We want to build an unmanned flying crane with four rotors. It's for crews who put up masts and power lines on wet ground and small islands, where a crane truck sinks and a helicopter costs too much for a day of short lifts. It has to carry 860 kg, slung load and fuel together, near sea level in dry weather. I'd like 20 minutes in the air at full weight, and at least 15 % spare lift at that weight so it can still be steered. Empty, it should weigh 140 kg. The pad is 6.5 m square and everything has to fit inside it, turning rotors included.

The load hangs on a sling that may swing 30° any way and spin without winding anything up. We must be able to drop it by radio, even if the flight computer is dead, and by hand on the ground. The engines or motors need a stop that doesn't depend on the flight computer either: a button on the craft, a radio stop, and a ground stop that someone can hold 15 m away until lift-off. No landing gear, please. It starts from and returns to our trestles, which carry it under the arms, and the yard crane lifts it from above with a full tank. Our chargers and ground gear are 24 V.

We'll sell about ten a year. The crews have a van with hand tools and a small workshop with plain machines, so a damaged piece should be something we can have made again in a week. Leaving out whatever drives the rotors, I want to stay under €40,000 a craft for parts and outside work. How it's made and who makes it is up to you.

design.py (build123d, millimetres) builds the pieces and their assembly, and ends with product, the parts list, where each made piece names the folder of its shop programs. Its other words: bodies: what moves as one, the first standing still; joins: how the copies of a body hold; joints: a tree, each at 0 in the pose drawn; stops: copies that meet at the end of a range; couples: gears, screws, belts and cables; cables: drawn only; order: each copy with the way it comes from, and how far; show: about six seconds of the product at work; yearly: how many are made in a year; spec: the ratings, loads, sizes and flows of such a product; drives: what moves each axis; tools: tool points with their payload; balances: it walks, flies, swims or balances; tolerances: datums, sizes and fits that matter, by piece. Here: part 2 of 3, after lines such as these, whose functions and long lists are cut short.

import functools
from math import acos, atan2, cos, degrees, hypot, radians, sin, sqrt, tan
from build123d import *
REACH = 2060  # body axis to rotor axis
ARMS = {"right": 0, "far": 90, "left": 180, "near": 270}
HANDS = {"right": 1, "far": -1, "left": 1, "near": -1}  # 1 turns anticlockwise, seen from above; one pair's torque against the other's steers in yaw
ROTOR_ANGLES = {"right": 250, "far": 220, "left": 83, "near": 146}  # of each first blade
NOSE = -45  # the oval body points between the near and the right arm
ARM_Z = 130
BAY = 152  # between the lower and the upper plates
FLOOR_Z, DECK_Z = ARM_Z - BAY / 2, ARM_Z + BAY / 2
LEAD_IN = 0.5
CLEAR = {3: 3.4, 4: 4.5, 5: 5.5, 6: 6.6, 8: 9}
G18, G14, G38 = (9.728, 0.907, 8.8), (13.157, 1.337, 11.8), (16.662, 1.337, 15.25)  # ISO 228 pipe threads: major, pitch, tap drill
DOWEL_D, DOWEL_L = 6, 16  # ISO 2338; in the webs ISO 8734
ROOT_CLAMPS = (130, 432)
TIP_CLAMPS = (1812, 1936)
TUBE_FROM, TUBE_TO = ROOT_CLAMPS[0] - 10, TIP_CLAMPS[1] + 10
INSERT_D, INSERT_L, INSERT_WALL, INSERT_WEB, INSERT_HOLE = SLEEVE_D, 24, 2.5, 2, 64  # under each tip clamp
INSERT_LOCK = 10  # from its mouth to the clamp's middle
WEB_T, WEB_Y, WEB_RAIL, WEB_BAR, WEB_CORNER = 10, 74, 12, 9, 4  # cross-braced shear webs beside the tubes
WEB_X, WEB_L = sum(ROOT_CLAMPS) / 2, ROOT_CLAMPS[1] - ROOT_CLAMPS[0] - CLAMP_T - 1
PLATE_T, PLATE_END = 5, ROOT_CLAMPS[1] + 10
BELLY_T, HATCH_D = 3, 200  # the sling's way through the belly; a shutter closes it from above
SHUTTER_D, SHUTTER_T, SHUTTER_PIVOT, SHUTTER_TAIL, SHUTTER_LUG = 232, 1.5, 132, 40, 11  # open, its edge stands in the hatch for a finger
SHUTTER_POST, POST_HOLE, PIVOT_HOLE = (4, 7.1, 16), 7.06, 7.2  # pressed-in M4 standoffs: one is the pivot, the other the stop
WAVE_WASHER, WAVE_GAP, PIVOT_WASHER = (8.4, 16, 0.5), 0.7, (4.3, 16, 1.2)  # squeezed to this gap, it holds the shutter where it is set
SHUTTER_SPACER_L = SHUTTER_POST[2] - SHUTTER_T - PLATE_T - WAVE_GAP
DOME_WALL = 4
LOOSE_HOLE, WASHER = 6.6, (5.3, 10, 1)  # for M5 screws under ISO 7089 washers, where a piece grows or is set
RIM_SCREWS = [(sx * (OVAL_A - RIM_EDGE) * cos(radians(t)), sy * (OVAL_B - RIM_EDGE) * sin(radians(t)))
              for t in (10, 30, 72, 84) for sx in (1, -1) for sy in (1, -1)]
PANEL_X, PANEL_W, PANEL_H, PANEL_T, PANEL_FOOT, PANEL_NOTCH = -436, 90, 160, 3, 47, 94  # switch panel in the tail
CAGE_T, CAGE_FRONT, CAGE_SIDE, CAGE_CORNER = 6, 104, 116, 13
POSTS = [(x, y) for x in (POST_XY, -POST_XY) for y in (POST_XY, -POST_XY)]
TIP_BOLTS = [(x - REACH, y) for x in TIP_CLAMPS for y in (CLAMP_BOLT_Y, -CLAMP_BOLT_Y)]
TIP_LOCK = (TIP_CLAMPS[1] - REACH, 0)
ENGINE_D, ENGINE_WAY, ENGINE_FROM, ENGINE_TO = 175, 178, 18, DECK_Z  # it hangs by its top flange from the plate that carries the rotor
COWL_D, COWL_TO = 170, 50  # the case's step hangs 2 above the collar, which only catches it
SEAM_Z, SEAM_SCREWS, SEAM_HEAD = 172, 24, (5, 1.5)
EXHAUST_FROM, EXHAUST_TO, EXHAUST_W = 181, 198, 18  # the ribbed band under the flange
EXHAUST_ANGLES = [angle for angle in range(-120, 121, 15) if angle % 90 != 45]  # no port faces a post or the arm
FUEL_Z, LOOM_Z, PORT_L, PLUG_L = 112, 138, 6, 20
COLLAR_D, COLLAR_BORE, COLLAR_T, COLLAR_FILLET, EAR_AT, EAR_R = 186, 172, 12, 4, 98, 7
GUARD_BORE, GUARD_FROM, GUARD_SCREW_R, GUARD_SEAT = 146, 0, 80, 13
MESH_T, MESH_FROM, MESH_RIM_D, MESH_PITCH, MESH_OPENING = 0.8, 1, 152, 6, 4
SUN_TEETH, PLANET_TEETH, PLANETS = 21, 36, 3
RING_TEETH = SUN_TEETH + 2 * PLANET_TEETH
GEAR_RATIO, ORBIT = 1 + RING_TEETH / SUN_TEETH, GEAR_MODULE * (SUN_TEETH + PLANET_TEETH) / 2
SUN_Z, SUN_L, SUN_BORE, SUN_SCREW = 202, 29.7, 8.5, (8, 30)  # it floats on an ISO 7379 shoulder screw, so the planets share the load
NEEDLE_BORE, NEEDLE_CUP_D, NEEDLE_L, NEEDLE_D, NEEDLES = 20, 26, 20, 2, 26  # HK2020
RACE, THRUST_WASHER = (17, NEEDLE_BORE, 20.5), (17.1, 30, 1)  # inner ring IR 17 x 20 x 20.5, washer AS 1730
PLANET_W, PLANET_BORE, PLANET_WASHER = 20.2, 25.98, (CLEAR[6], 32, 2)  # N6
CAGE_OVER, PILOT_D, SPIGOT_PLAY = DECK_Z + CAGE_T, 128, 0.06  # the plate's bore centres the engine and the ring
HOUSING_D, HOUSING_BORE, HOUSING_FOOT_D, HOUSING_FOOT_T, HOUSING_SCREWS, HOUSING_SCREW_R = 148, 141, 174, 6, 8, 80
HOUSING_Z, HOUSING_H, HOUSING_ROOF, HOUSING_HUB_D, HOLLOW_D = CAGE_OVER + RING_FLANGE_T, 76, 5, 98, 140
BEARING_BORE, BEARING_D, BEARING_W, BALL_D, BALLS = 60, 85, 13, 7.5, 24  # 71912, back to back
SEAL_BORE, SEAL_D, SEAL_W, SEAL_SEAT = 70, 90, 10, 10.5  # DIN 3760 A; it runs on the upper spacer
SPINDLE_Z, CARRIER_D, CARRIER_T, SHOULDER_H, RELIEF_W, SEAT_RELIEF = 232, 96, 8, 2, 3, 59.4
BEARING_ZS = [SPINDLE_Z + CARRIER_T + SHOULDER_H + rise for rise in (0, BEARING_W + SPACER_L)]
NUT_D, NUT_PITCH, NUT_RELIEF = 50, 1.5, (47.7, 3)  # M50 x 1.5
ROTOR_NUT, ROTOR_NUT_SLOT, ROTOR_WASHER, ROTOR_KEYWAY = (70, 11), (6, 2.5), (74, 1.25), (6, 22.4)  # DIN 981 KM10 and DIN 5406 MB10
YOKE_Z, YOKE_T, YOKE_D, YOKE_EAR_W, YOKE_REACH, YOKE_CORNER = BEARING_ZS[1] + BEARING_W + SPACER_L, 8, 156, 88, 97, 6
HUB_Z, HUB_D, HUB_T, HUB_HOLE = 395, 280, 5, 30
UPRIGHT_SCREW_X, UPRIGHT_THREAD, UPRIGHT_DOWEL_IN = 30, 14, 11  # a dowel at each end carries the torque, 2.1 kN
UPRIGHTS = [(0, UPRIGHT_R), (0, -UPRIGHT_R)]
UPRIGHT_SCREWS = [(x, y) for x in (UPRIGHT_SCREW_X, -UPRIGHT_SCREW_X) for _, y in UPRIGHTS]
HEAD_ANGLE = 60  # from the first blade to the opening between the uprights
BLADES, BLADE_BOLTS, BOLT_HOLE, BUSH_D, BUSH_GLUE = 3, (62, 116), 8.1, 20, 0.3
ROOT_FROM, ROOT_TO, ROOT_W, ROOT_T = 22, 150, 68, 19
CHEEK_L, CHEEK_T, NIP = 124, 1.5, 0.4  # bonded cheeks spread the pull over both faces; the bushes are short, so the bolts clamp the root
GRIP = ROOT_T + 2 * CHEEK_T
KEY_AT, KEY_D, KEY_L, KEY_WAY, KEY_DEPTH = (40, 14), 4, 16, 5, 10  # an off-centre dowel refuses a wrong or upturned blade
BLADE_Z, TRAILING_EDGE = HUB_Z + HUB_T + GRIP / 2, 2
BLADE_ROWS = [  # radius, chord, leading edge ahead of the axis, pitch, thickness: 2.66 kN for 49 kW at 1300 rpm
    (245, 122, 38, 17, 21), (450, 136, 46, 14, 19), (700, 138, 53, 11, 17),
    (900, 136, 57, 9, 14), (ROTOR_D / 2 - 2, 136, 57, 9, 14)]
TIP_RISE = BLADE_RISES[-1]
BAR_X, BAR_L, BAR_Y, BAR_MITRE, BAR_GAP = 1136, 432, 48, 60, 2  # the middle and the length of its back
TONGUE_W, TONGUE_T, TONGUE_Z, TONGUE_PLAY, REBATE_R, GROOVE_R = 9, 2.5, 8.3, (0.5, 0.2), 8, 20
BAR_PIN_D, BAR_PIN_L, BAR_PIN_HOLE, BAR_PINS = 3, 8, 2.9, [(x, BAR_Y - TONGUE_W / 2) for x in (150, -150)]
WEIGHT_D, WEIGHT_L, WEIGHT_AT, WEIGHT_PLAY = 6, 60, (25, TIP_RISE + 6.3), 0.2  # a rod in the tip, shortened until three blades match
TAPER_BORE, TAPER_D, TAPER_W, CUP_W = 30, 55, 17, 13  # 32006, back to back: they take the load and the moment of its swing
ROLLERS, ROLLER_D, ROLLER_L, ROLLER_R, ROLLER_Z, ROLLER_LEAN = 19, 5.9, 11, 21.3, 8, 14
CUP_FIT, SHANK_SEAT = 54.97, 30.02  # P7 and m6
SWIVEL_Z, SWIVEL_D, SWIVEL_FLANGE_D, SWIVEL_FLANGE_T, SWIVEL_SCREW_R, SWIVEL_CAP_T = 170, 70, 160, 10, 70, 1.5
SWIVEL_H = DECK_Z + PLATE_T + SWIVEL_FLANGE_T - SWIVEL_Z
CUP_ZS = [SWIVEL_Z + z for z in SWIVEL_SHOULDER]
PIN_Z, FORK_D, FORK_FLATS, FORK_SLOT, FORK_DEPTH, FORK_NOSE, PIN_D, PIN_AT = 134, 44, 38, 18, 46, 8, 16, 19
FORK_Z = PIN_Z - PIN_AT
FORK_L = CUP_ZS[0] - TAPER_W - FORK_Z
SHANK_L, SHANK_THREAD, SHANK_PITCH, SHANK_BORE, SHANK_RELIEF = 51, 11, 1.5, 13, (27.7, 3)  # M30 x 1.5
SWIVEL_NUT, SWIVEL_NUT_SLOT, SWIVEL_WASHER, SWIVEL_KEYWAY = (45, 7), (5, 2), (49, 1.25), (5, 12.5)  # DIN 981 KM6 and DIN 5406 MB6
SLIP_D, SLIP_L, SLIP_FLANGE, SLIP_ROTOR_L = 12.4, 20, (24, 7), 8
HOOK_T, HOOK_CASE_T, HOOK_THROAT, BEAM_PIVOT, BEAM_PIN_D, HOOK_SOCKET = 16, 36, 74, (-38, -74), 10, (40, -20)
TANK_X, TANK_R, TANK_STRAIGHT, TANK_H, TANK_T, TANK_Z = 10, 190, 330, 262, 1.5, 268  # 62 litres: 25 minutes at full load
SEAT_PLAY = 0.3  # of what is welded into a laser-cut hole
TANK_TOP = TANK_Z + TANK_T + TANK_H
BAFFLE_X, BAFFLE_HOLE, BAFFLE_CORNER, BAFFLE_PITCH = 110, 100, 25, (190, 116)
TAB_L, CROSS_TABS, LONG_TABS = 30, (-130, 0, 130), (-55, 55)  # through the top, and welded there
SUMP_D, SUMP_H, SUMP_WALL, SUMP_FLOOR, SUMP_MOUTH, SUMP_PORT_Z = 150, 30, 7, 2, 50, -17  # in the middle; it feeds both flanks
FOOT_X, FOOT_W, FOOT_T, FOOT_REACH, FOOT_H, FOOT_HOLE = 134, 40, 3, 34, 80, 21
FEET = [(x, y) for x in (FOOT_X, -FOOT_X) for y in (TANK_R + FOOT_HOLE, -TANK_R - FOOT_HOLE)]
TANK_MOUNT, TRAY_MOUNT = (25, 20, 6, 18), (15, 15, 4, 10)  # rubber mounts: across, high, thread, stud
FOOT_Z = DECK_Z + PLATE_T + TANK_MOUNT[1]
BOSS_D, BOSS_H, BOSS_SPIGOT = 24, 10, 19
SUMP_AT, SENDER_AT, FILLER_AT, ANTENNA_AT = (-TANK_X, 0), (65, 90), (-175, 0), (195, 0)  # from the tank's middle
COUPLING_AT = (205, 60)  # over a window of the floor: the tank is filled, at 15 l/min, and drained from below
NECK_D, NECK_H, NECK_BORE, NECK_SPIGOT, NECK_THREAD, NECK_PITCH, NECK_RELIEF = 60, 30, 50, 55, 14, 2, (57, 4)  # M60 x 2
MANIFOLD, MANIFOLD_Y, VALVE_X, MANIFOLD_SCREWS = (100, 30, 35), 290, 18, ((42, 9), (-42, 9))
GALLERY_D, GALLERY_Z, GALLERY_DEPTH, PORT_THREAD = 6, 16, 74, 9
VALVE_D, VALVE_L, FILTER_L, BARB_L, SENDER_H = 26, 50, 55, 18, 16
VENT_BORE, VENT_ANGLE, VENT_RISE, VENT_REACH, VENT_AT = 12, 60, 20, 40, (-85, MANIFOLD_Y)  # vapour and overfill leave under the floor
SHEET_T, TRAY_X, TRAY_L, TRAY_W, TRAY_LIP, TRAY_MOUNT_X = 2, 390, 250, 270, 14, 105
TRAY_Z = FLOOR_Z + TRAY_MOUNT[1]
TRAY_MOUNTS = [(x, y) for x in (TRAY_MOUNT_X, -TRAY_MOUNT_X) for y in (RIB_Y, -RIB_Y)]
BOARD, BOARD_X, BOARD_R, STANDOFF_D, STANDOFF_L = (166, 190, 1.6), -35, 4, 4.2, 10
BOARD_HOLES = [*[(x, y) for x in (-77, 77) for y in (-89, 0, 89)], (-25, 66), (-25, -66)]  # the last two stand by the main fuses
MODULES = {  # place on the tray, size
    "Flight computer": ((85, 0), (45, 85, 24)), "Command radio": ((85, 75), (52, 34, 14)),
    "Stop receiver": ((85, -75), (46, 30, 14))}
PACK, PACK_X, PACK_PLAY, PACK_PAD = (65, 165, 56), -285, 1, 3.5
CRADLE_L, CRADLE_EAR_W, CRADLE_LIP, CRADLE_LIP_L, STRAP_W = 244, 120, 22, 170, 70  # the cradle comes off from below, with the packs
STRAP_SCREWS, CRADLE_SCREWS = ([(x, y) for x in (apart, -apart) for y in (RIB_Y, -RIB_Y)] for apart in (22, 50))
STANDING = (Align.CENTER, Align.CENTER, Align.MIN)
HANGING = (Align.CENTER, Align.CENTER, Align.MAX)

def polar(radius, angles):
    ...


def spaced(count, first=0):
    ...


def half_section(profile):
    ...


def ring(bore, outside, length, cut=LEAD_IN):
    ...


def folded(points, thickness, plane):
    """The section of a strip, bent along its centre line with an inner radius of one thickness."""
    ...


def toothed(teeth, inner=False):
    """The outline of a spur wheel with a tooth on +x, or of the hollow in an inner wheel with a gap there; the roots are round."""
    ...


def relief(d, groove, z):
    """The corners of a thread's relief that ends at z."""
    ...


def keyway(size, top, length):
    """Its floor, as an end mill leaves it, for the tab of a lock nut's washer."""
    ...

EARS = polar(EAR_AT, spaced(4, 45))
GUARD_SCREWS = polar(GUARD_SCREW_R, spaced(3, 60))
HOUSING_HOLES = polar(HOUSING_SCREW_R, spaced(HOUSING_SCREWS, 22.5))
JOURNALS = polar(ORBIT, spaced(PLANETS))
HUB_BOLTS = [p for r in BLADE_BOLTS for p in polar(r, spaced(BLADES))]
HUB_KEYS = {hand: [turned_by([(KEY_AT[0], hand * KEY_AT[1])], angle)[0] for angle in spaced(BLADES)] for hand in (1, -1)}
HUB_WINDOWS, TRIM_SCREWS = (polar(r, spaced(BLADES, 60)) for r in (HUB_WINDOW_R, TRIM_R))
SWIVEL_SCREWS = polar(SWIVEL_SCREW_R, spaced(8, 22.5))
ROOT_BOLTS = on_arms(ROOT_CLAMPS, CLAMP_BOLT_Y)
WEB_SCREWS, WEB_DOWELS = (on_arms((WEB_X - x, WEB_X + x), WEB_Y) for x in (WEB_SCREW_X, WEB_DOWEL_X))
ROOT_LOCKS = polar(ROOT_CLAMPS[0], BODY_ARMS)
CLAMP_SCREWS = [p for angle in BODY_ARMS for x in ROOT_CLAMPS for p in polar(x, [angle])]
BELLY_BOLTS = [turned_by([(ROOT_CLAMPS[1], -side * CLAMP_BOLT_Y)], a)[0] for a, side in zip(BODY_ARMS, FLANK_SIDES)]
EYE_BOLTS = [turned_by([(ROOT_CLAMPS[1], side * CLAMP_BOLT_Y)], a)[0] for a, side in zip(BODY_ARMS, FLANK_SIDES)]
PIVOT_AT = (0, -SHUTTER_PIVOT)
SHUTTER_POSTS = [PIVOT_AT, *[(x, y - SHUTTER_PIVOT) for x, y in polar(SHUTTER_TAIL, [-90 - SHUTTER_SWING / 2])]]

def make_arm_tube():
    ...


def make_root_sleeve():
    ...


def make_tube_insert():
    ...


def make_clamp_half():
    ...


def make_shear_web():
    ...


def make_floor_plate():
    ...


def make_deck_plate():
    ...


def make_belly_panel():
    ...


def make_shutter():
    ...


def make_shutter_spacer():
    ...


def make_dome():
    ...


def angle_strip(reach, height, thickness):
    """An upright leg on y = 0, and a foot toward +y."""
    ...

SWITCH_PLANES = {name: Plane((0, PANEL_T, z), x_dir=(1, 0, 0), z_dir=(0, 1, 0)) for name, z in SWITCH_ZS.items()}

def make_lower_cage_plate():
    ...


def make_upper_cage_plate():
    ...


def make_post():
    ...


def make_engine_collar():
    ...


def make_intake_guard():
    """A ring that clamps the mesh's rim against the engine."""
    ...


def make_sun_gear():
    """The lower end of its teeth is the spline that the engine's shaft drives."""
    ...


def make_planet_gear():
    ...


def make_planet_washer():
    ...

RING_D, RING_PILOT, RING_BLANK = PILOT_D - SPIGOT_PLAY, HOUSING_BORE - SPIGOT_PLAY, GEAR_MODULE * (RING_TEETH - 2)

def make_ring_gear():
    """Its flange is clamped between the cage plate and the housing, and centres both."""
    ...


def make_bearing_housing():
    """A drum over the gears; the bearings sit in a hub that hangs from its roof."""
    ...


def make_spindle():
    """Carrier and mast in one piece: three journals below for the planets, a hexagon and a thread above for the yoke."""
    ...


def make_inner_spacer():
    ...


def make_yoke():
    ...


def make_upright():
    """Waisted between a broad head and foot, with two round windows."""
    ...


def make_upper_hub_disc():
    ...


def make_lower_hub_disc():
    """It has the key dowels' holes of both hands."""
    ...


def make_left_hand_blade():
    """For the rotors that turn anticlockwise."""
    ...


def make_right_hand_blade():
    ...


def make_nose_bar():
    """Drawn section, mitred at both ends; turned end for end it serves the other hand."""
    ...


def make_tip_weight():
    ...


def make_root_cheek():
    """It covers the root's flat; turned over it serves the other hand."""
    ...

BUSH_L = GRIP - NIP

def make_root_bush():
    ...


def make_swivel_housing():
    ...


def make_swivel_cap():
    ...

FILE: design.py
SHANK_TOP = FORK_L + SHANK_L
KEYWAY_L = SHANK_THREAD + 1
FORK_PROFILE = [
    (SHANK_BORE / 2, 0), (FORK_D / 2, 0, FORK_NOSE), (FORK_D / 2, FORK_L, 1), (SHANK_SEAT / 2, FORK_L),
    *relief(SHANK_SEAT, SHANK_RELIEF, SHANK_TOP - SHANK_THREAD)[:3], (TAPER_BORE / 2, SHANK_TOP - SHANK_THREAD),
    (TAPER_BORE / 2, SHANK_TOP, 1.2), (SHANK_BORE / 2, SHANK_TOP)]


def make_swivel_fork():
    with BuildPart() as fork:
        revolve(half_section(FORK_PROFILE), Axis.Z)
        with BuildSketch():
            Rectangle(2 * FORK_D, FORK_SLOT)
            with GridLocations(0, FORK_FLATS + FORK_SLOT, 1, 2):
                Rectangle(2 * FORK_D, FORK_SLOT)
        extrude(amount=FORK_DEPTH, mode=Mode.SUBTRACT)
        with Locations(Plane.XZ):
            with Locations((0, PIN_AT)):
                Hole(PIN_D / 2)
        extrude(keyway(SWIVEL_KEYWAY, SHANK_TOP, KEYWAY_L), SWIVEL_KEYWAY[0], mode=Mode.SUBTRACT)
    return fork.part


# ================================================================ Fuel system
def make_tank_shell():
    """Half of the wall; two are welded edge to edge."""
    with BuildPart() as shell:
        with BuildSketch():
            SlotCenterToCenter(TANK_STRAIGHT, 2 * TANK_R)
            SlotCenterToCenter(TANK_STRAIGHT, 2 * (TANK_R - TANK_T), mode=Mode.SUBTRACT)
            split(bisect_by=Plane.YZ)
        extrude(amount=TANK_H)
    return shell.part


def tank_end(holes, slots=()):
    with BuildPart() as end:
        with BuildSketch():
            SlotCenterToCenter(TANK_STRAIGHT, 2 * TANK_R)
            for place, across in holes:
                with Locations(place):
                    Circle((across + SEAT_PLAY) / 2, mode=Mode.SUBTRACT)
            for place, angle in slots:
                with Locations(place):
                    Rectangle(TAB_L + SEAT_PLAY, TANK_T + SEAT_PLAY, rotation=angle, mode=Mode.SUBTRACT)
        extrude(amount=TANK_T)
    return end.part


def make_tank_bottom():
    return tank_end([(SUMP_AT, SUMP_MOUTH), (COUPLING_AT, BOSS_SPIGOT)])


def make_tank_top():
    slots = [((x, y), 90) for x in (BAFFLE_X, -BAFFLE_X) for y in CROSS_TABS] + [((x, 0), 0) for x in LONG_TABS]
    return tank_end([(SENDER_AT, BOSS_SPIGOT), (FILLER_AT, NECK_SPIGOT)], slots)


def baffle(width, columns, tabs, notches=()):
    """Its cut corners let fuel and air pass."""
    with BuildPart() as plate:
        with BuildSketch() as outline:
            Rectangle(width, TANK_H)
            chamfer(outline.vertices(), BAFFLE_CORNER)
            with Locations([(x, TANK_H / 2) for x in tabs]):
                Rectangle(TAB_L, 2 * TANK_T)
            with GridLocations(*BAFFLE_PITCH, columns, 2):
                Circle(BAFFLE_HOLE / 2, mode=Mode.SUBTRACT)
            for x in notches:
                with Locations((x, -TANK_H / 2)):
                    SlotOverall(SUMP_MOUTH + 10, BAFFLE_CORNER, mode=Mode.SUBTRACT)
        extrude(amount=TANK_T / 2, both=True)
    return plate.part


def make_tank_baffle():
    return baffle(2 * (TANK_R - TANK_T), 2, CROSS_TABS)


def make_long_baffle():
    return baffle(2 * BAFFLE_X - TANK_T, 1, LONG_TABS, SUMP_AT[:1])


SUMP_PROFILE = [(0, -SUMP_H), (SUMP_D / 2, -SUMP_H, 1), (SUMP_D / 2, 0), (SUMP_D / 2 - SUMP_WALL, 0),
                (SUMP_D / 2 - SUMP_WALL, SUMP_FLOOR - SUMP_H), (0, SUMP_FLOOR - SUMP_H)]
SUMP_PORTS = [Plane((0, side * SUMP_D / 2, SUMP_PORT_Z), z_dir=(0, side, 0)) for side in (1, -1)]


def make_tank_sump():
    with BuildPart() as sump:
        revolve(half_section(SUMP_PROFILE), Axis.Z)
        with Locations(*SUMP_PORTS):
            Hole(G14[0] / 2, 2 * SUMP_WALL)
    return sump.part


def make_tank_foot():
    with BuildPart() as foot:
        extrude(angle_strip(FOOT_REACH, FOOT_H, FOOT_T), FOOT_W / 2, both=True)
        with Locations((0, FOOT_HOLE)):
            Hole(CLEAR[6] / 2)
    return foot.part


BOSS_PROFILE = [(G14[0] / 2, -TANK_T), (BOSS_SPIGOT / 2, -TANK_T, 0.3), (BOSS_SPIGOT / 2, 0), (BOSS_D / 2, 0),
                (BOSS_D / 2, BOSS_H, LEAD_IN), (G14[0] / 2, BOSS_H)]


def make_tank_boss():
    with BuildPart() as boss:
        revolve(half_section(BOSS_PROFILE), Axis.Z)
    return boss.part


NECK_PROFILE = [
    (NECK_BORE / 2, -TANK_T), (NECK_SPIGOT / 2, -TANK_T, 0.3), (NECK_SPIGOT / 2, 0), (NECK_D / 2, 0),
    *relief(NECK_D, NECK_RELIEF, NECK_H - NECK_THREAD), (NECK_D / 2, NECK_H, 1.5), (NECK_BORE / 2, NECK_H, LEAD_IN)]


def make_filler_neck():
    with BuildPart() as neck:
        revolve(half_section(NECK_PROFILE), Axis.Z)
    return neck.part


MANIFOLD_PORTS = [  # mouth, the way out, thread, depth of the passage
    ((0, 0, MANIFOLD[2]), (0, 0, 1), G14, MANIFOLD[2] - GALLERY_Z),
    ((VALVE_X, -MANIFOLD[1] / 2, GALLERY_Z), (0, -1, 0), G18, MANIFOLD[1] / 2),
    ((-VALVE_X, -MANIFOLD[1] / 2, GALLERY_Z), (0, -1, 0), G18, MANIFOLD[1] / 2),
    ((MANIFOLD[0] / 2, 0, GALLERY_Z), (1, 0, 0), G18, GALLERY_DEPTH)]


def make_manifold():
    with BuildPart() as block:
        with BuildSketch():
            RectangleRounded(*MANIFOLD[:2], 2)
            with Locations(*MANIFOLD_SCREWS):
                Circle(CLEAR[5] / 2, mode=Mode.SUBTRACT)
        extrude(amount=MANIFOLD[2])
        for mouth, way, (major, pitch, core), depth in MANIFOLD_PORTS:
            with Locations(Plane(mouth, z_dir=way)):
                CounterBoreHole(core / 2, major / 2, PORT_THREAD, PORT_THREAD + 2 * pitch)
                Hole(GALLERY_D / 2, depth)
    return block.part


# ================================================================ Electrics
STANDOFFS = [(BOARD_X + x, y) for x, y in BOARD_HOLES]


def channel(inside, height):
    half, middle = (inside + SHEET_T) / 2, SHEET_T / 2
    return [(-half, height), (-half, middle), (half, middle), (half, height)]


def make_electronics_tray():
    with BuildPart() as tray:
        extrude(folded(channel(TRAY_W, TRAY_LIP), SHEET_T, Plane.YZ), TRAY_L / 2, both=True)
        for size, places in ((CLEAR[4], TRAY_MOUNTS), (STANDOFF_D, STANDOFFS)):
            with Locations(places):
                Hole(size / 2)
    return tray.part


def make_power_board():
    with BuildPart() as board:
        with BuildSketch():
            RectangleRounded(*BOARD[:2], BOARD_R)
            with Locations(BOARD_HOLES):
                Circle(3.2 / 2, mode=Mode.SUBTRACT)
        extrude(amount=BOARD[2])
    return board.part


CRADLE_W = 2 * PACK[0] + PACK_PLAY


def cradle_ears():
    with BuildSketch() as ears:
        RectangleRounded(CRADLE_EAR_W, CRADLE_L, 4)
        for size, places in ((CLEAR[5], CRADLE_SCREWS), (LOOSE_HOLE, STRAP_SCREWS)):
            with Locations(places):
                Circle(size / 2, mode=Mode.SUBTRACT)
    return ears.sketch


def make_battery_cradle():
    """Its ears lie under the floor's ribs, and its lips stand up between them."""
    with BuildPart() as cradle:
        extrude(folded(channel(CRADLE_W, CRADLE_LIP), SHEET_T, Plane.XZ), CRADLE_LIP_L / 2, both=True)
        extrude(cradle_ears(), SHEET_T)
    return cradle.part


STRAP_SIDE, STRAP_TOP = (PACK[1] + PACK_PLAY + SHEET_T) / 2, PACK[2] - PLATE_T + PACK_PAD + SHEET_T / 2
STRAP_HALF = [(CRADLE_L / 2, SHEET_T / 2), (STRAP_SIDE, SHEET_T / 2), (STRAP_SIDE, STRAP_TOP)]
STRAP_LINE = [*[(-y, z) for y, z in STRAP_HALF], *STRAP_HALF[::-1]]


def make_battery_strap():
    with BuildPart() as strap:
        extrude(folded(STRAP_LINE, SHEET_T, Plane.YZ), STRAP_W / 2, both=True)
        with Locations(STRAP_SCREWS):
            Hole(CLEAR[5] / 2)
    return strap.part


PAD = (STRAP_W, PACK[1] - 10, 5)  # squeezed by 30% under the strap


def make_battery_pad():
    with BuildPart() as pad:
        with BuildSketch():
            RectangleRounded(*PAD[:2], 5)
        extrude(amount=PAD[2])
    return pad.part


# ================================================================ Bought units
SPOOL_SHAFT, COMPRESSOR_Z, TURBINE_Z, FREE_TURBINE_Z = 20, (46, 78), (140, 150), (156, 168)
TURBINE_SHAFT, OUTPUT_D, OUTPUT_FROM, OUTPUT_TO, OUTPUT_THREAD = 12, 36, 186, 209, 13  # the engine's own reducer lies between these shafts
DISH_D, DISH_Z, OIL_JET, OIL_DRAIN = 118, 203, (26, 1), (52, 8)  # under the gears; the oil's ways by radius and size
ENGINE_THREAD, FLANGE_THREAD, SOCKET_THREAD = 9, 6.5, 8
SOCKET_X = -ENGINE_D / 2 - PORT_L


def make_engine_case():
    """Intake down and shaft up. The gas passes both turbines and leaves sideways, under the oil-cooled flange."""
    r, cowl, spool, shaft, output = ENGINE_D / 2, COWL_D / 2, *(d / 2 + 0.05 for d in (SPOOL_SHAFT, TURBINE_SHAFT, OUTPUT_D))
    with BuildPart() as case:
        revolve(half_section([
            (62, ENGINE_FROM), (cowl, ENGINE_FROM, 1), (cowl, 29), (cowl - 1, 29), (cowl - 1, 32), (cowl, 32), (cowl, COWL_TO),
            (r, COWL_TO), (r, SEAM_Z - 1), (r - 1, SEAM_Z - 1), (r - 1, SEAM_Z), (r, SEAM_Z), (r, ENGINE_TO, LEAD_IN),  # cowl and casing
            (RING_D / 2, ENGINE_TO), (RING_D / 2, ENGINE_TO + 2, LEAD_IN), (DISH_D / 2, ENGINE_TO + 2), (DISH_D / 2, DISH_Z), (output, DISH_Z),
            (output, OUTPUT_FROM - 0.5), (shaft, OUTPUT_FROM - 0.5), (shaft, 170), (30, 170), (46, 186), (62, EXHAUST_TO),  # flange and reducer
            (r - 3, EXHAUST_TO), (r - 3, EXHAUST_FROM), (62, 178), (52, 170), (52, 138), (55, 138), (55, 168), (64, 175),  # exhaust and shroud
            (r - 6, 177), (r - 6, 80, 6), (64, 74), (48, 64), (43, 48), (43, 34), (48, 20), (57, 13), (62, 14)]), Axis.Z)  # bell mouth
        revolve(half_section([(spool, 80), (70, 80), (70, 84), (18, 88), (18, 128), (30, 138), (spool, 138)]), Axis.Z)  # diffuser and shaft tunnel
        revolve(half_section([(34, 83), (74, 83), (74, 130), (54, 141), (53, 138), (72, 128), (72, 96), (36, 96),
                              (36, 130), (34, 130)]), Axis.Z)  # burner
        with Locations([Plane((x, y, FUEL_Z), z_dir=(x, y, 0)) for x, y in polar(76, spaced(12))]):
            Hole(10, 6)
        revolve(half_section([(0, 7), (19, 7, 6), (19, 44), (0, 44)]), Axis.Z)  # starter
        with Locations((0, 0, 36)):
            with PolarLocations(32, 3):
                Box(30, 3, 10)
        with Locations([Pos(x, y, EXHAUST_FROM) * Rot(0, 0, a) for a, (x, y) in zip(EXHAUST_ANGLES, polar(r, EXHAUST_ANGLES))]):
            Box(10, EXHAUST_W, EXHAUST_TO - EXHAUST_FROM, align=STANDING, mode=Mode.SUBTRACT)
        across, high = SEAM_HEAD
        with Locations([Plane((x, y, SEAM_Z + across), z_dir=(x, y, 0)) for x, y in polar(r, spaced(SEAM_SCREWS, 7.5))]):
            Cylinder(across / 2, 2 * high)
        with Locations(Plane((SOCKET_X, 0, 0), x_dir=(0, 0, 1), z_dir=(-1, 0, 0))):
            with Locations((FUEL_Z, 0), (LOOM_Z, 0)):
                Cylinder(15 / 2, PORT_L + 5, align=HANGING)
            with Locations((LOOM_Z, 0)):  # a keyed M12 socket
                Hole(12 / 2, SOCKET_THREAD + 1)
            with Locations((FUEL_Z, 0)):  # the same barb as the fuel valve's
                Cylinder(7 / 2, BARB_L, align=STANDING)
                Cylinder(4 / 2, BARB_L, align=STANDING, mode=Mode.SUBTRACT)
        for radius, size in (OIL_JET, OIL_DRAIN):
            with Locations((radius, 0, DISH_Z)):
                Hole(size / 2, 6)
        with Locations([(x, y, ENGINE_TO) for x, y in HOUSING_HOLES]):
            Hole(5 / 2, FLANGE_THREAD)
        with Locations([Plane((x, y, ENGINE_FROM), z_dir=(0, 0, -1)) for x, y in GUARD_SCREWS]):
            Hole(4 / 2, ENGINE_THREAD)
    return case.part


def turbine_wheel(low, high):
    with BuildPart() as wheel:
        with Locations((0, 0, (low + high) / 2)):
            Cylinder(29, high - low)
            with PolarLocations(39, 18):
                Box(23, 1.4, high - low, rotation=(40, 0, 0))
    return wheel.part


def make_engine_spool():
    """Compressor and first turbine; only gas joins it to the power turbine."""
    low, high = COMPRESSOR_Z
    with BuildPart() as spool:
        revolve(half_section([(0, low), (12, low), (16, 62), (32, 73), (58, high - 2), (58, high), (SPOOL_SHAFT / 2, high),
                              (SPOOL_SHAFT / 2, TURBINE_Z[0]), (0, TURBINE_Z[0])]), Axis.Z)
        for angle in spaced(12):
            with BuildSketch(Plane.XZ.rotated((0, 0, angle))):
                Polygon((10, low + 1), (41, low + 1), (46, 65), (57, 73), (57, high - 1), (10, high - 1), align=None)
            extrude(amount=0.6, both=True)
        add(turbine_wheel(*TURBINE_Z))
    return spool.part


def make_power_turbine():
    with BuildPart() as turbine:
        add(turbine_wheel(*FREE_TURBINE_Z))
        add(stepped((TURBINE_SHAFT, FREE_TURBINE_Z[1], OUTPUT_FROM - 0.2)))
    return turbine.part


def make_engine_shaft():
    """Its splined socket takes the sun."""
    with BuildPart() as shaft:
        add(stepped((OUTPUT_D, OUTPUT_FROM, OUTPUT_TO)))
        extrude(Pos(0, 0, SUN_Z) * toothed(SUN_TEETH, inner=True), OUTPUT_TO - SUN_Z, mode=Mode.SUBTRACT)
        with Locations((0, 0, SUN_Z)):
            Hole(6 / 2, OUTPUT_THREAD)
    return shaft.part


SUN_SCREW_THREAD = (-2.6, -11)


def make_sun_screw():
    """The shoulder seats on z = 0."""
    (across, length), (neck, tip) = SUN_SCREW, SUN_SCREW_THREAD
    with BuildPart() as part:
        add(stepped((6, tip, neck), (4.6, neck, 0), (across, 0, length), (13, length, length + 5.5)))
        with BuildSketch(part.faces().sort_by(Axis.Z)[-1]):
            RegularPolygon(4 / 2, 6, major_radius=False)
        extrude(amount=-3.3, mode=Mode.SUBTRACT)
    return part.part


def make_needle_cup():
    with BuildPart() as cup:
        Cylinder(NEEDLE_CUP_D / 2, NEEDLE_L)
        fillet(cup.edges().filter_by(GeomType.CIRCLE), 0.8)
        Cylinder(NEEDLE_BORE / 2 + NEEDLE_D, NEEDLE_L - 2, mode=Mode.SUBTRACT)
        Hole(NEEDLE_BORE / 2 + 0.2 * NEEDLE_D)  # its lips keep the cage in
    return cup.part


def make_needles():
    """With their cage."""
    middle, length = (NEEDLE_BORE + NEEDLE_D) / 2, NEEDLE_L - 2.2
    with BuildPart() as needles:
        Cylinder(middle + 0.25 * NEEDLE_D, length)
        Hole(middle - 0.2 * NEEDLE_D)
        with PolarLocations(middle, NEEDLES):
            Cylinder(NEEDLE_D / 2 - 0.01, length - 1.2)
    return needles.part


def make_shaft_seal():
    """Its open side, toward the oil, lies on z = 0."""
    lip, rim = SEAL_BORE / 2, SEAL_D / 2
    with BuildPart() as seal:
        revolve(half_section([(rim - 2.6, 0), (rim, 0, 0.8), (rim, SEAL_W, 0.8), (lip + 2.2, SEAL_W), (lip + 2, 7), (lip, 2.8), (lip + 2.3, 0.5),
                              (lip + 3.6, 1.2), (lip + 4, 3.4), (lip + 2.8, 5), (lip + 3, 7.2), (rim - 2.6, 7.2)]), Axis.Z)
    return seal.part


def make_intake_mesh():
    """A pressed cup of woven wire."""
    outer, inner = GUARD_BORE / 2 - 0.2, GUARD_BORE / 2 - 0.2 - MESH_T
    count = int(inner / MESH_PITCH)
    grid = [MESH_PITCH * n for n in range(-count, count + 1)]
    with BuildPart() as mesh:
        revolve(half_section([(0, MESH_FROM), (outer, MESH_FROM), (outer, ENGINE_FROM - MESH_T), (MESH_RIM_D / 2, ENGINE_FROM - MESH_T),
                              (MESH_RIM_D / 2, ENGINE_FROM), (inner, ENGINE_FROM), (inner, MESH_FROM + MESH_T), (0, MESH_FROM + MESH_T)]), Axis.Z)
        with BuildSketch():
            with Locations([(x, y) for x in grid for y in grid if sqrt(x ** 2 + y ** 2) < inner - MESH_OPENING]):
                Rectangle(MESH_OPENING, MESH_OPENING)
        extrude(amount=ENGINE_FROM, mode=Mode.SUBTRACT)
    return mesh.part


BALL_CIRCLE = (BEARING_BORE + BEARING_D) / 4


def make_bearing_outer_ring():
    with BuildPart() as part:
        revolve(half_section(ring(2 * BALL_CIRCLE + 0.6 * BALL_D, BEARING_D, BEARING_W, 0.6)), Axis.Z)
        with Locations((0, 0, BEARING_W / 2)):
            Torus(BALL_CIRCLE, 0.51 * BALL_D, mode=Mode.SUBTRACT)
    return part.part


def make_bearing_inner_ring():
    """With its balls."""
    with BuildPart() as part:
        revolve(half_section(ring(BEARING_BORE, 2 * BALL_CIRCLE - 0.6 * BALL_D, BEARING_W, 0.6)), Axis.Z)
        with Locations((0, 0, BEARING_W / 2)):
            with PolarLocations(BALL_CIRCLE, BALLS):
                Sphere(BALL_D / 2)
    return part.part


def sleeve(bore, outside, length):
    with BuildPart() as part:
        Cylinder(outside / 2, length, align=STANDING)
        Hole(bore / 2)
    return part.part


def grommet(across, wall, panel, bead):
    bore, hole, lip = across / 2 - wall, across / 2, across / 2 + wall
    with BuildPart() as part:
        revolve(half_section([(bore, -2, 1), (hole + bead, -2), (hole + bead, 0), (hole, 0), (hole, panel), (lip, panel),
                              (lip, panel + 2), (bore, panel + 2, 1)]), Axis.Z)
    return part.part


def stepped(*steps, bore=0):
    """A round unit from its steps (diameter, from, to); a negative diameter is a hexagon across flats."""
    with BuildPart() as unit:
        for across, start, end in steps:
            with BuildSketch(Plane.XY.offset(start)):
                Circle(across / 2) if across > 0 else RegularPolygon(-across / 2, 6, major_radius=False)
            extrude(amount=end - start)
        if bore:
            Hole(bore / 2)
    return unit.part


def module(size):
    with BuildPart() as unit:
        with BuildSketch():
            RectangleRounded(*size[:2], 4)
        extrude(amount=size[2])
    return unit.part


def make_battery():
    with BuildPart() as pack:
        Box(*PACK, align=STANDING)
        fillet(pack.edges(), 4)
    return pack.part


BOLT_L, BOLT_PLAIN = 45, 30


def make_blade_bolt():
    """Its ribbed neck bites into the lower disc, so the nut is driven from above alone."""
    return stepped((14, -4, 0), (BOLT_HOLE + 0.04, 0, HUB_T), (8, HUB_T, BOLT_L))


OUTLET_HEX = (1, 8)  # its taper thread seals, so the hexagon stays off the sump's round wall


def make_filler_cap():
    with BuildPart() as cap:
        add(stepped((NECK_D + 10, -NECK_THREAD, 6), (22, 6, VENT_RISE + 10)))
        Cylinder(NECK_D / 2, NECK_THREAD, align=HANGING, mode=Mode.SUBTRACT)
        with Locations(Plane((0, 0, VENT_RISE), z_dir=(1, 0, 0))):
            Cylinder(VENT_BORE / 2 + 1, VENT_REACH, align=STANDING)
            Cylinder(VENT_BORE / 2, VENT_REACH, align=STANDING, mode=Mode.SUBTRACT)
        Cylinder(VENT_BORE / 2 + 1, VENT_RISE + VENT_BORE / 2 + 1, align=STANDING, mode=Mode.SUBTRACT)
    return cap.part


def rubber_mount(across, high, thread, stud):
    with BuildPart() as mount:
        add(stepped((across, 0, high), (thread, -stud, 0)))
        with Locations((0, 0, high)):
            Hole(thread / 2, 1.5 * thread)
    return mount.part


def make_eye_nut():
    with BuildPart() as nut:
        with Locations(Plane.XZ.shift_origin((0, 0, 24))):
            Torus(14, 4)
        Cylinder(10, 12, align=STANDING)
        Cylinder(8 / 2, 15, align=STANDING, mode=Mode.SUBTRACT)
    return nut.part


def make_swivel_cup():
    """The outer ring; its back lies on z = 0."""
    race = [ROLLER_R + (z - ROLLER_Z) * tan(radians(ROLLER_LEAN)) + ROLLER_D / 2 / cos(radians(ROLLER_LEAN)) + 0.04 for z in (0, CUP_W)]
    with BuildPart() as cup:
        revolve(half_section([(race[0], 0), (TAPER_D / 2, 0, 1), (TAPER_D / 2, CUP_W), (race[1], CUP_W)]), Axis.Z)
    return cup.part


def make_swivel_cone():
    """The inner ring with its rollers; its back lies on z = TAPER_W."""
    race = [ROLLER_R + (z - ROLLER_Z) * tan(radians(ROLLER_LEAN)) - ROLLER_D / 2 + 0.1 for z in (0, CUP_W)]
    with BuildPart() as cone:
        revolve(half_section([(TAPER_BORE / 2, 0), (race[0], 0), (race[1], CUP_W), (race[1] + 2, CUP_W + 1), (race[1] + 2, TAPER_W),
                              (TAPER_BORE / 2, TAPER_W, 1)]), Axis.Z)
        with Locations((0, 0, ROLLER_Z)):
            with PolarLocations(ROLLER_R, ROLLERS):
                Cylinder(ROLLER_D / 2, ROLLER_L, rotation=(0, ROLLER_LEAN, 0))
    return cone.part


def slotted_nut(thread, size, slot):
    with BuildPart() as nut:
        add(sleeve(thread, *size))
        with PolarLocations(size[0] / 2, 4):
            Box(2 * slot[1], slot[0], size[1], align=STANDING, mode=Mode.SUBTRACT)
    return nut.part


def tab_washer(thread, size, key, nut, slot):
    """Its inner tab lies in the shaft's keyway, and one outer tab is bent up into a slot of the nut."""
    (across, thick), (width, floor) = size, key
    with BuildPart() as washer:
        add(sleeve(thread + 0.1, across, thick))
        with Locations((floor + 0.1, 0)):
            Box(width, width - 0.2, thick, align=(Align.MIN, Align.CENTER, Align.MIN))
        with Locations((0, (nut[0] - slot[1]) / 2)):
            Box(slot[0] - 0.2, thick, thick + 4, align=STANDING)
    return washer.part


def make_hook():
    """The case of a keeperless cargo hook, with latch, motor, load sensor and hand lever; the origin is the pin's middle."""
    with BuildPart() as hook:
        with BuildSketch(Plane.XZ) as case:
            Polygon((-58, -26), (-58, -84), (-22, -84), (-22, -50), (56, -50), (56, -26), align=None)
            fillet(case.vertices(), 4)
        extrude(amount=HOOK_CASE_T / 2, both=True)
        with BuildSketch(Plane.XZ):
            Circle(15)
            Polygon((-15, 0), (-18, -27), (18, -27), (15, 0), align=None)
            Circle(PIN_D / 2 + 0.1, mode=Mode.SUBTRACT)
        extrude(amount=HOOK_T / 2, both=True)
        with Locations(Plane.XZ):
            with Locations(BEAM_PIVOT):
                Box(44, 32, HOOK_T + 0.4, mode=Mode.SUBTRACT)
                Cylinder(BEAM_PIN_D / 2, HOOK_CASE_T + 2)
            with Locations((-20, -38, HOOK_CASE_T / 2)):
                Box(56, 9, 4, align=STANDING)
        with Locations((HOOK_SOCKET[0], 0, HOOK_SOCKET[1])):
            Cylinder(6, 7, align=HANGING)
    return hook.part

def make_load_beam():
    x, z = BEAM_PIVOT
    with BuildPart() as beam:
        with BuildSketch(Plane.XZ) as side:
            Polygon((x, z - 13), (34, z - 15), (48, z - 4), (52, -51), (43, -51), (34, -HOOK_THROAT), (x, -HOOK_THROAT), align=None)
            fillet(side.vertices().filter_by(lambda v: v.X > 0), 3)
            with Locations(BEAM_PIVOT):
                Circle(13)
                Circle(BEAM_PIN_D / 2 + 0.05, mode=Mode.SUBTRACT)
        extrude(amount=HOOK_T / 2, both=True)
    return beam.part


CLIP_AT = FORK_FLATS + 0.3


def make_hook_pin():
    """The head bears at z = 0; the groove takes a DIN 6799 12 clip."""
    return stepped((22, 0, 4), (PIN_D - 0.05, -CLIP_AT, 0), (12, -CLIP_AT - 1.35, -CLIP_AT),
                   (PIN_D - 0.05, -CLIP_AT - 5, -CLIP_AT - 1.35))


def make_pin_clip():
    with BuildPart() as clip:
        add(sleeve(12, 23, 1.3))
        with Locations((10, 0)):
            Box(20, 10.3, 3, mode=Mode.SUBTRACT)
    return clip.part


SWITCH_DEPTH, SWITCH_RING_H = 46, 6


def make_stop_button():
    """22 mm, like the main switch and the socket; the panel's face lies on z = 0."""
    return stepped((40, 18, 30), (16, 8, 18), (29, 0, 8), (22, -SWITCH_DEPTH, 0))


def make_main_switch():
    with BuildPart() as switch:
        add(stepped((29, 0, 12), (22, -SWITCH_DEPTH, 0)))
        Box(3, 20, 30, align=STANDING)
    return switch.part


def make_ground_socket():
    with BuildPart() as socket:
        add(stepped((29, 0, 6), (22, -SWITCH_DEPTH, 0)))
        with Locations((0, 0, 6)):
            Hole(7, 16)
    return socket.part


HEADS = {3: (5.5, 3, 2.5), 4: (7, 4, 3), 5: (8.5, 5, 4), 6: (10, 6, 5), 8: (13, 8, 6)}  # ISO 4762: across, high, key
NUTS = {6: (10, 5.2, 7), 8: (13, 6.8, 9.2)}  # ISO 7040: flats, hexagon, height


@functools.cache
def screw(standard, size, length):
    across, high, key = HEADS[size]
    shank = [(0, -length), (size / 2, -length, 0.12 * min(size, 5))]
    top, head = {
        "ISO4762": (high, [(size / 2, 0), (across / 2, 0), (across / 2, high, 0.1 * size)]),
        "ISO7380": (0.55 * size, [(size / 2, 0), (0.95 * size, 0), (0.93 * size, 0.2 * size), (0.45 * size, 0.55 * size)]),
        "ISO10642": (0, [(size / 2, -0.62 * size), (1.12 * size, 0)])}[standard]
    with BuildPart() as part:
        revolve(half_section([*shank, *head, (0, top)]), Axis.Z)
        with BuildSketch(Plane.XY.offset(top)):
            RegularPolygon(key / 2 if top == high else 0.32 * size, 6, major_radius=False)
        extrude(amount=-0.4 * size, mode=Mode.SUBTRACT)
    return part.part


@functools.cache
def lock_nut(size):
    flats, hexagon, high = NUTS[size]
    return stepped((-flats, 0, hexagon), (0.9 * flats, hexagon, high), bore=size)


@functools.cache
def dowel(d, length):
    with BuildPart() as pin:
        revolve(half_section([(0, 0), (d / 2, 0, 0.1 * d), (d / 2, length, 0.1 * d), (0, length)]), Axis.Z)
    return pin.part


# ================================================================ Places
FLIP, ALONG, INWARD = Rot(180, 0, 0), Rot(0, 90, 0), Rot(0, -90, 0)
ACROSS = Plane.YZ.location  # a plate that stands across its arm
BODY = Rot(0, 0, NOSE)
ARM = [Rot(0, 0, angle) for angle in ARMS.values()]
UNIT = [arm * Pos(REACH, 0) for arm in ARM]
HUB = [unit * Rot(0, 0, ROTOR_ANGLES[side] - ARMS[side]) for unit, side in zip(UNIT, ARMS)]
HEAD = [hub * Rot(0, 0, HEAD_ANGLE) for hub in HUB]
# Each wheel stands as far round as it has rolled from the place where a planet's tooth lies on the arm's line.
CARRIER_ANGLES = [ROTOR_ANGLES[side] - ARMS[side] + HEAD_ANGLE for side in ARMS]
SUNS = [unit * Rot(0, 0, 180 / SUN_TEETH + GEAR_RATIO * angle) for unit, angle in zip(UNIT, CARRIER_ANGLES)]
PLANET_Z, RACE_END = (SPINDLE_Z - THRUST_WASHER[2] - share * RACE[2] for share in (0.5, 1))
PLANET_AT = [unit * Rot(0, 0, angle) * Pos(ORBIT, 0, PLANET_Z) * Rot(0, 0, -angle * RING_TEETH / PLANET_TEETH)
             for unit, carrier in zip(UNIT, CARRIER_ANGLES) for angle in spaced(PLANETS, carrier)]
TRAY = BODY * Pos(TRAY_X, 0, TRAY_Z)
BOARD_AT = TRAY * Pos(BOARD_X, 0, STANDOFF_L)
PACKS = BODY * Pos(PACK_X, 0, 0)
PANEL = BODY * Pos(PANEL_X, 0, FLOOR_Z) * Rot(0, 0, 90)
SWITCHES = {name: PANEL * plane.location for name, plane in SWITCH_PLANES.items()}
TANK = BODY * Pos(TANK_X, 0)
TANK_ENDS = [TANK * Rot(0, 0, angle) for angle in spaced(2)]
SUMP = TANK * Pos(*SUMP_AT, TANK_Z)
FLANK = [BODY * Rot(0, 0, angle) for angle in spaced(2)]
MANIFOLDS = [flank * Pos(0, MANIFOLD_Y, FLOOR_Z) for flank in FLANK]
VALVES = [block * Plane(mouth, z_dir=way).location for block in MANIFOLDS for mouth, way, *_ in MANIFOLD_PORTS[1:3]]
OUTLETS = [SUMP * plane.location for plane in SUMP_PORTS]
FLOOR_UNDER, DECK_OVER, CAGE_UNDER, LID_Z = FLOOR_Z - PLATE_T, DECK_Z + PLATE_T, FLOOR_Z - CAGE_T, TANK_TOP + TANK_T
BELLY_WASHER, STUD_Z, SHUTTER_Z = 2, DECK_OVER + 11, FLOOR_UNDER - SHUTTER_SPACER_L - SHUTTER_T
BELLY_Z = FLOOR_UNDER - NUTS[8][2] - BELLY_WASHER - BELLY_T
CAP = TANK * Pos(*FILLER_AT, LID_Z + NECK_H) * Rot(0, 0, VENT_ANGLE)
INSERTS = [unit * Plane((x - REACH + INSERT_LOCK, 0, ARM_Z), x_dir=(0, 0, 1), z_dir=(-1, 0, 0)).location for unit in UNIT for x in TIP_CLAMPS]
CLAMPS = [frame * Pos(x, 0, ARM_Z) * Rot(turn, 0, 0) * Pos(0, 0, -BAY / 2) * ACROSS for arm, unit in zip(ARM, UNIT) for turn in (0, 180)
          for frame, x in (*[(arm, x) for x in ROOT_CLAMPS], *[(unit, x - REACH) for x in TIP_CLAMPS])]
CLAMP_BOLTS = [place for place in ROOT_BOLTS if place not in BELLY_BOLTS]
AXIS = [(0, 0)]
YOKE_TOP, DISC_TOP, CAP_Z = YOKE_Z + YOKE_T, BLADE_Z + GRIP / 2 + HUB_T, SWIVEL_Z + SWIVEL_H + SWIVEL_CAP_T
SWIVEL_BEARINGS = [Pos(0, 0, CUP_ZS[0]) * FLIP, Pos(0, 0, CUP_ZS[1])]
HOOK = Pos(0, 0, PIN_Z)


def at(frames, points, z, turn=Location()):
    return [frame * Pos(x, y, z) * turn for frame in frames for x, y in points]


ROOTS = [(hub * Rot(0, 0, angle) * Pos(0, 0, BLADE_Z), hand) for hub, hand in zip(HUB, HANDS.values()) for angle in spaced(BLADES)]
BARS = [root * Pos(BAR_X, 0, TIP_RISE) * Rot(0, 0, 180 * (hand < 0)) for root, hand in ROOTS]
CHEEKS = [root * Pos(0, 0, side * (ROOT_T + CHEEK_T) / 2) * Rot(180 * (hand < 0), 0, 0) for root, hand in ROOTS for side in (-1, 1)]
WEIGHTS = [root * Pos(BLADE_ROWS[-1][0], hand * WEIGHT_AT[0], WEIGHT_AT[1]) * INWARD for root, hand in ROOTS]


def copies(piece, places):
    return [place * piece for place in places]


def on_tray(name):
    place, size = MODULES[name]
    return TRAY * Pos(*place, SHEET_T) * module(size)


if __name__ == "__main__":
    assembly = Compound(children=[
        BODY * Pos(0, 0, FLOOR_UNDER) * make_floor_plate(),  # Floor plate-1
        BODY * Pos(0, 0, DECK_Z) * make_deck_plate(),  # Deck plate-1
        BODY * Pos(0, 0, BELLY_Z) * make_belly_panel(),  # Belly panel-1
        BODY * Pos(0, 0, SHUTTER_Z) * make_shutter(),  # Shutter-1
        *copies(sleeve(*SHUTTER_POST), at([BODY], SHUTTER_POSTS, SHUTTER_Z)),  # Shutter post
        BODY * Pos(*PIVOT_AT, SHUTTER_Z + SHUTTER_T) * make_shutter_spacer(),  # Shutter spacer-1
        BODY * Pos(*PIVOT_AT, FLOOR_Z) * sleeve(*WAVE_WASHER),  # Wave washer-1
        BODY * Pos(*PIVOT_AT, FLOOR_Z + WAVE_GAP) * sleeve(*PIVOT_WASHER),  # Shutter washer-1
        BODY * Pos(*PIVOT_AT, FLOOR_Z + WAVE_GAP + PIVOT_WASHER[2]) * screw("ISO4762", 4, 12),  # Shutter screw-1
        BODY * Pos(0, 0, FLOOR_Z) * make_dome(),  # Dome-1
        *copies(make_arm_tube(), at(ARM, [(TUBE_FROM, 0)], ARM_Z)),  # Arm tube
        *copies(make_root_sleeve(), at(ARM, [(TUBE_FROM, 0)], ARM_Z)),  # Root sleeve
        *copies(make_tube_insert(), INSERTS),  # Tube insert
        *copies(grommet(INSERT_HOLE, 3.5, INSERT_WEB, 3.5), at(INSERTS, AXIS, INSERT_L - INSERT_WEB)),  # Grommet
        *copies(make_clamp_half(), CLAMPS),  # Clamp half
        *copies(screw("ISO4762", 6, 16), at([BODY], CLAMP_SCREWS, FLOOR_UNDER, FLIP)),  # Clamp screw
        *copies(make_shear_web(), at(ARM, [(WEB_X, WEB_Y), (WEB_X, -WEB_Y)], ARM_Z, Rot(90, 0, 0))),  # Shear web
        *copies(screw("ISO4762", 5, 16), at([BODY], WEB_SCREWS, FLOOR_UNDER, FLIP) + at([BODY], WEB_SCREWS, DECK_OVER)),  # Web screw
        *copies(dowel(DOWEL_D, DOWEL_L), at([BODY], WEB_DOWELS, FLOOR_UNDER) + at([BODY], WEB_DOWELS, DECK_OVER, FLIP)),  # Web dowel
        *copies(screw("ISO4762", 8, 180), at([BODY], CLAMP_BOLTS, FLOOR_UNDER, FLIP) + at(UNIT, TIP_BOLTS, CAGE_UNDER, FLIP)),  # Clamp bolt
        *copies(lock_nut(8), at([BODY], CLAMP_BOLTS, DECK_OVER) + at(UNIT, TIP_BOLTS, CAGE_OVER)),  # Clamp nut
        *copies(stepped((8, -200, 0)), at([BODY], BELLY_BOLTS, STUD_Z)),  # Belly stud
        *copies(lock_nut(8), [p for z in (FLOOR_UNDER, BELLY_Z - BELLY_WASHER) for p in at([BODY], BELLY_BOLTS, z, FLIP)] + at([BODY], BELLY_BOLTS, DECK_OVER)),  # Belly nut
        *copies(sleeve(8.4, 24, BELLY_WASHER), [p for z in (BELLY_Z - BELLY_WASHER, BELLY_Z + BELLY_T) for p in at([BODY], BELLY_BOLTS, z)]),  # Belly washer
        *copies(make_eye_nut(), at([BODY], EYE_BOLTS, DECK_OVER + NUTS[8][2])),  # Lifting eye
        *copies(screw("ISO4762", 6, 25), at([BODY], ROOT_LOCKS, DECK_OVER) + at(UNIT, [TIP_LOCK], CAGE_OVER)),  # Clocking screw
        *copies(sleeve(*WASHER), at([BODY], RIM_SCREWS, FLOOR_Z + DOME_WALL)),  # Rim washer
        *copies(screw("ISO7380", 5, 10), at([BODY], RIM_SCREWS, FLOOR_Z + DOME_WALL + WASHER[2])),  # Rim screw
        *copies(make_lower_cage_plate(), at(UNIT, AXIS, CAGE_UNDER)),  # Lower cage plate
        *copies(make_upper_cage_plate(), at(UNIT, AXIS, DECK_Z)),  # Upper cage plate
        *copies(make_post(), at(UNIT, POSTS, FLOOR_Z)),  # Post
        *copies(screw("ISO4762", 8, 20), at(UNIT, POSTS, CAGE_UNDER, FLIP) + at(UNIT, POSTS, CAGE_OVER)),  # Post screw
        *copies(make_engine_collar(), at(UNIT, AXIS, CAGE_UNDER - COLLAR_T)),  # Engine collar
        *copies(screw("ISO4762", 5, 20), at(UNIT, EARS, CAGE_UNDER - COLLAR_T, FLIP)),  # Collar screw
        *copies(make_engine_case(), UNIT),  # Engine case
        *copies(make_engine_spool(), UNIT),  # Engine spool
        *copies(make_power_turbine(), UNIT),  # Power turbine
        *copies(make_engine_shaft(), SUNS),  # Engine shaft
        *copies(stepped((15, 0, PLUG_L), (12, -SOCKET_THREAD, 0)), at(UNIT, [(SOCKET_X, 0)], LOOM_Z, INWARD)),  # Loom plug
        *copies(make_intake_guard(), UNIT),  # Intake guard
        *copies(make_intake_mesh(), UNIT),  # Intake mesh
        *copies(screw("ISO4762", 4, 12), at(UNIT, GUARD_SCREWS, GUARD_SEAT, FLIP)),  # Guard screw
        *copies(make_sun_gear(), at(SUNS, AXIS, SUN_Z)),  # Sun gear
        *copies(make_sun_screw(), at(SUNS, AXIS, SUN_Z)),  # Sun screw
        *copies(make_ring_gear(), at(UNIT, AXIS, CAGE_OVER)),  # Ring gear
        *copies(make_planet_gear(), at(PLANET_AT, AXIS, -PLANET_W / 2)),  # Planet gear
        *copies(make_needle_cup(), PLANET_AT),  # Needle cup
        *copies(make_needles(), PLANET_AT),  # Needles
        *copies(sleeve(*THRUST_WASHER), at(HEAD, JOURNALS, SPINDLE_Z, FLIP)),  # Thrust washer
        *copies(sleeve(*RACE), at(HEAD, JOURNALS, SPINDLE_Z - THRUST_WASHER[2], FLIP)),  # Planet race
        *copies(make_planet_washer(), at(HEAD, JOURNALS, RACE_END, FLIP)),  # Planet washer
        *copies(screw("ISO7380", 6, 12), at(HEAD, JOURNALS, RACE_END - PLANET_WASHER[2], FLIP)),  # Planet screw
        *copies(make_spindle(), at(HEAD, AXIS, SPINDLE_Z)),  # Spindle
        *copies(make_bearing_housing(), at(UNIT, AXIS, HOUSING_Z)),  # Bearing housing
        *copies(screw("ISO4762", 5, 20), at(UNIT, HOUSING_HOLES, HOUSING_Z + HOUSING_FOOT_T)),  # Housing screw
        *copies(make_bearing_outer_ring(), [unit * Pos(0, 0, z) for unit in UNIT for z in BEARING_ZS]),  # Bearing outer ring
        *copies(make_bearing_inner_ring(), [unit * Pos(0, 0, z) for unit in UNIT for z in BEARING_ZS]),  # Bearing inner ring
        *copies(make_inner_spacer(), [head * Pos(0, 0, z + BEARING_W) for head in HEAD for z in BEARING_ZS]),  # Inner spacer
        *copies(make_shaft_seal(), at(UNIT, AXIS, HOUSING_Z + HOUSING_H - SEAL_SEAT)),  # Shaft seal
        *copies(make_yoke(), at(HEAD, AXIS, YOKE_Z)),  # Yoke
        *copies(tab_washer(NUT_D, ROTOR_WASHER, ROTOR_KEYWAY, ROTOR_NUT, ROTOR_NUT_SLOT), at(HEAD, AXIS, YOKE_TOP)),  # Rotor washer
        *copies(slotted_nut(NUT_D, ROTOR_NUT, ROTOR_NUT_SLOT), at(HEAD, AXIS, YOKE_TOP + ROTOR_WASHER[1])),  # Rotor nut
        *copies(make_upright(), at(HEAD, UPRIGHTS, YOKE_TOP)),  # Upright
        *copies(dowel(DOWEL_D, DOWEL_L), at(HEAD, UPRIGHTS, YOKE_TOP + UPRIGHT_DOWEL_IN, FLIP) + at(HEAD, UPRIGHTS, HUB_Z - UPRIGHT_DOWEL_IN)),  # Upright dowel
        *copies(screw("ISO4762", 6, 20), at(HEAD, UPRIGHT_SCREWS, YOKE_Z, FLIP)),  # Yoke screw
        *copies(screw("ISO10642", 6, 16), at(HEAD, UPRIGHT_SCREWS, HUB_Z + HUB_T)),  # Upright screw
        *copies(make_lower_hub_disc(), at(HUB, AXIS, HUB_Z)),  # Lower hub disc
        *copies(make_upper_hub_disc(), at(HUB, AXIS, DISC_TOP - HUB_T)),  # Upper hub disc
        *copies(screw("ISO4762", 5, 10), at(HUB, TRIM_SCREWS, DISC_TOP)),  # Trim screw
        *copies(make_left_hand_blade(), [root for root, hand in ROOTS if hand > 0]),  # Left-hand blade
        *copies(make_right_hand_blade(), [root for root, hand in ROOTS if hand < 0]),  # Right-hand blade
        *copies(make_nose_bar(), BARS),  # Nose bar
        *copies(dowel(BAR_PIN_D, BAR_PIN_L), at(BARS, BAR_PINS, TONGUE_Z - BAR_PIN_L / 2)),  # Bar pin
        *copies(make_tip_weight(), WEIGHTS),  # Tip weight
        *copies(make_root_cheek(), CHEEKS),  # Root cheek
        *copies(make_root_bush(), at(HUB, HUB_BOLTS, BLADE_Z - BUSH_L / 2)),  # Root bush
        *copies(dowel(KEY_D, KEY_L), [p for hub, hand in zip(HUB, HANDS.values()) for p in at([hub], HUB_KEYS[hand], HUB_Z)]),  # Key dowel
        *copies(make_blade_bolt(), at(HUB, HUB_BOLTS, HUB_Z)),  # Blade bolt
        *copies(stepped((-13, 0, 6.5), (11.5, 6.5, 8), bore=8), at(HUB, HUB_BOLTS, DISC_TOP)),  # Blade nut
        BODY * Pos(0, 0, SWIVEL_Z) * make_swivel_housing(),  # Swivel housing-1
        BODY * Pos(0, 0, CAP_Z - SWIVEL_CAP_T) * make_swivel_cap(),  # Swivel cap-1
        *copies(screw("ISO4762", 5, 16), at([BODY], SWIVEL_SCREWS, CAP_Z)),  # Swivel screw
        *copies(make_swivel_cup(), SWIVEL_BEARINGS),  # Swivel cup
        *copies(make_swivel_cone(), SWIVEL_BEARINGS),  # Swivel cone
        Pos(0, 0, FORK_Z) * make_swivel_fork(),  # Swivel fork-1
        Pos(0, 0, CUP_ZS[1] + TAPER_W) * tab_washer(TAPER_BORE, SWIVEL_WASHER, SWIVEL_KEYWAY, SWIVEL_NUT, SWIVEL_NUT_SLOT),  # Tab washer-1
        Pos(0, 0, CUP_ZS[1] + TAPER_W + SWIVEL_WASHER[1]) * slotted_nut(TAPER_BORE, SWIVEL_NUT, SWIVEL_NUT_SLOT),  # Swivel nut-1
        Pos(0, 0, CAP_Z) * stepped((SLIP_FLANGE[0], 0, SLIP_FLANGE[1]), (SLIP_D, -SLIP_L, 0)),  # Slip ring stator-1
        Pos(0, 0, CAP_Z - SLIP_L) * stepped((SHANK_BORE - 0.1, -SLIP_ROTOR_L, -1), (5, -1, 0)),  # Slip ring rotor-1
        Pos(0, FORK_FLATS / 2, PIN_Z) * Rot(-90, 0, 0) * make_hook_pin(),  # Hook pin-1
        Pos(0, FORK_FLATS / 2 - CLIP_AT, PIN_Z) * Rot(90, 0, 0) * make_pin_clip(),  # Pin clip-1
        HOOK * make_hook(),  # Hook-1
        HOOK * make_load_beam(),  # Load beam-1
        *copies(make_tank_shell(), at(TANK_ENDS, AXIS, TANK_Z + TANK_T)),  # Tank shell
        TANK * Pos(0, 0, TANK_Z) * make_tank_bottom(),  # Tank bottom-1
        TANK * Pos(0, 0, TANK_TOP) * make_tank_top(),  # Tank top-1
        *copies(make_tank_baffle(), at(TANK_ENDS, [(BAFFLE_X, 0)], TANK_TOP - TANK_H / 2, ACROSS)),  # Tank baffle
        TANK * Pos(0, 0, TANK_TOP - TANK_H / 2) * Rot(90, 0, 0) * make_long_baffle(),  # Long baffle-1
        SUMP * make_tank_sump(),  # Tank sump-1
        *copies(make_tank_foot(), at(FLANK, [(FOOT_X, TANK_R), (-FOOT_X, TANK_R)], FOOT_Z)),  # Tank foot
        *copies(make_tank_boss(), at([TANK], [COUPLING_AT], TANK_Z, FLIP) + at([TANK], [SENDER_AT], LID_Z)),  # Tank boss
        TANK * Pos(*FILLER_AT, LID_Z) * make_filler_neck(),  # Filler neck-1
        CAP * make_filler_cap(),  # Filler cap-1
        BODY * Pos(*VENT_AT, FLOOR_Z) * stepped((G38[0], -9, 0), (-22, 0, 7), (VENT_BORE + 2, 7, 7 + BARB_L), bore=VENT_BORE),  # Vent outlet-1
        TANK * Pos(*SENDER_AT, LID_Z + BOSS_H) * stepped((-22, 0, SENDER_H), (G14[0], -9, 0), (10, -TANK_H, -9)),  # Level sender-1
        *copies(rubber_mount(*TANK_MOUNT), at([BODY], FEET, DECK_OVER)),  # Tank mount
        *copies(lock_nut(6), at([BODY], FEET, DECK_Z, FLIP)),  # Mount nut
        TANK * Pos(*COUPLING_AT, TANK_Z - BOSS_H) * FLIP * stepped((G14[0], -8, 0), (-19, 0, 16), (14, 16, 36)),  # Fuel coupling-1
        *copies(screw("ISO4762", 6, 10), at([BODY], FEET, FOOT_Z + FOOT_T)),  # Foot screw
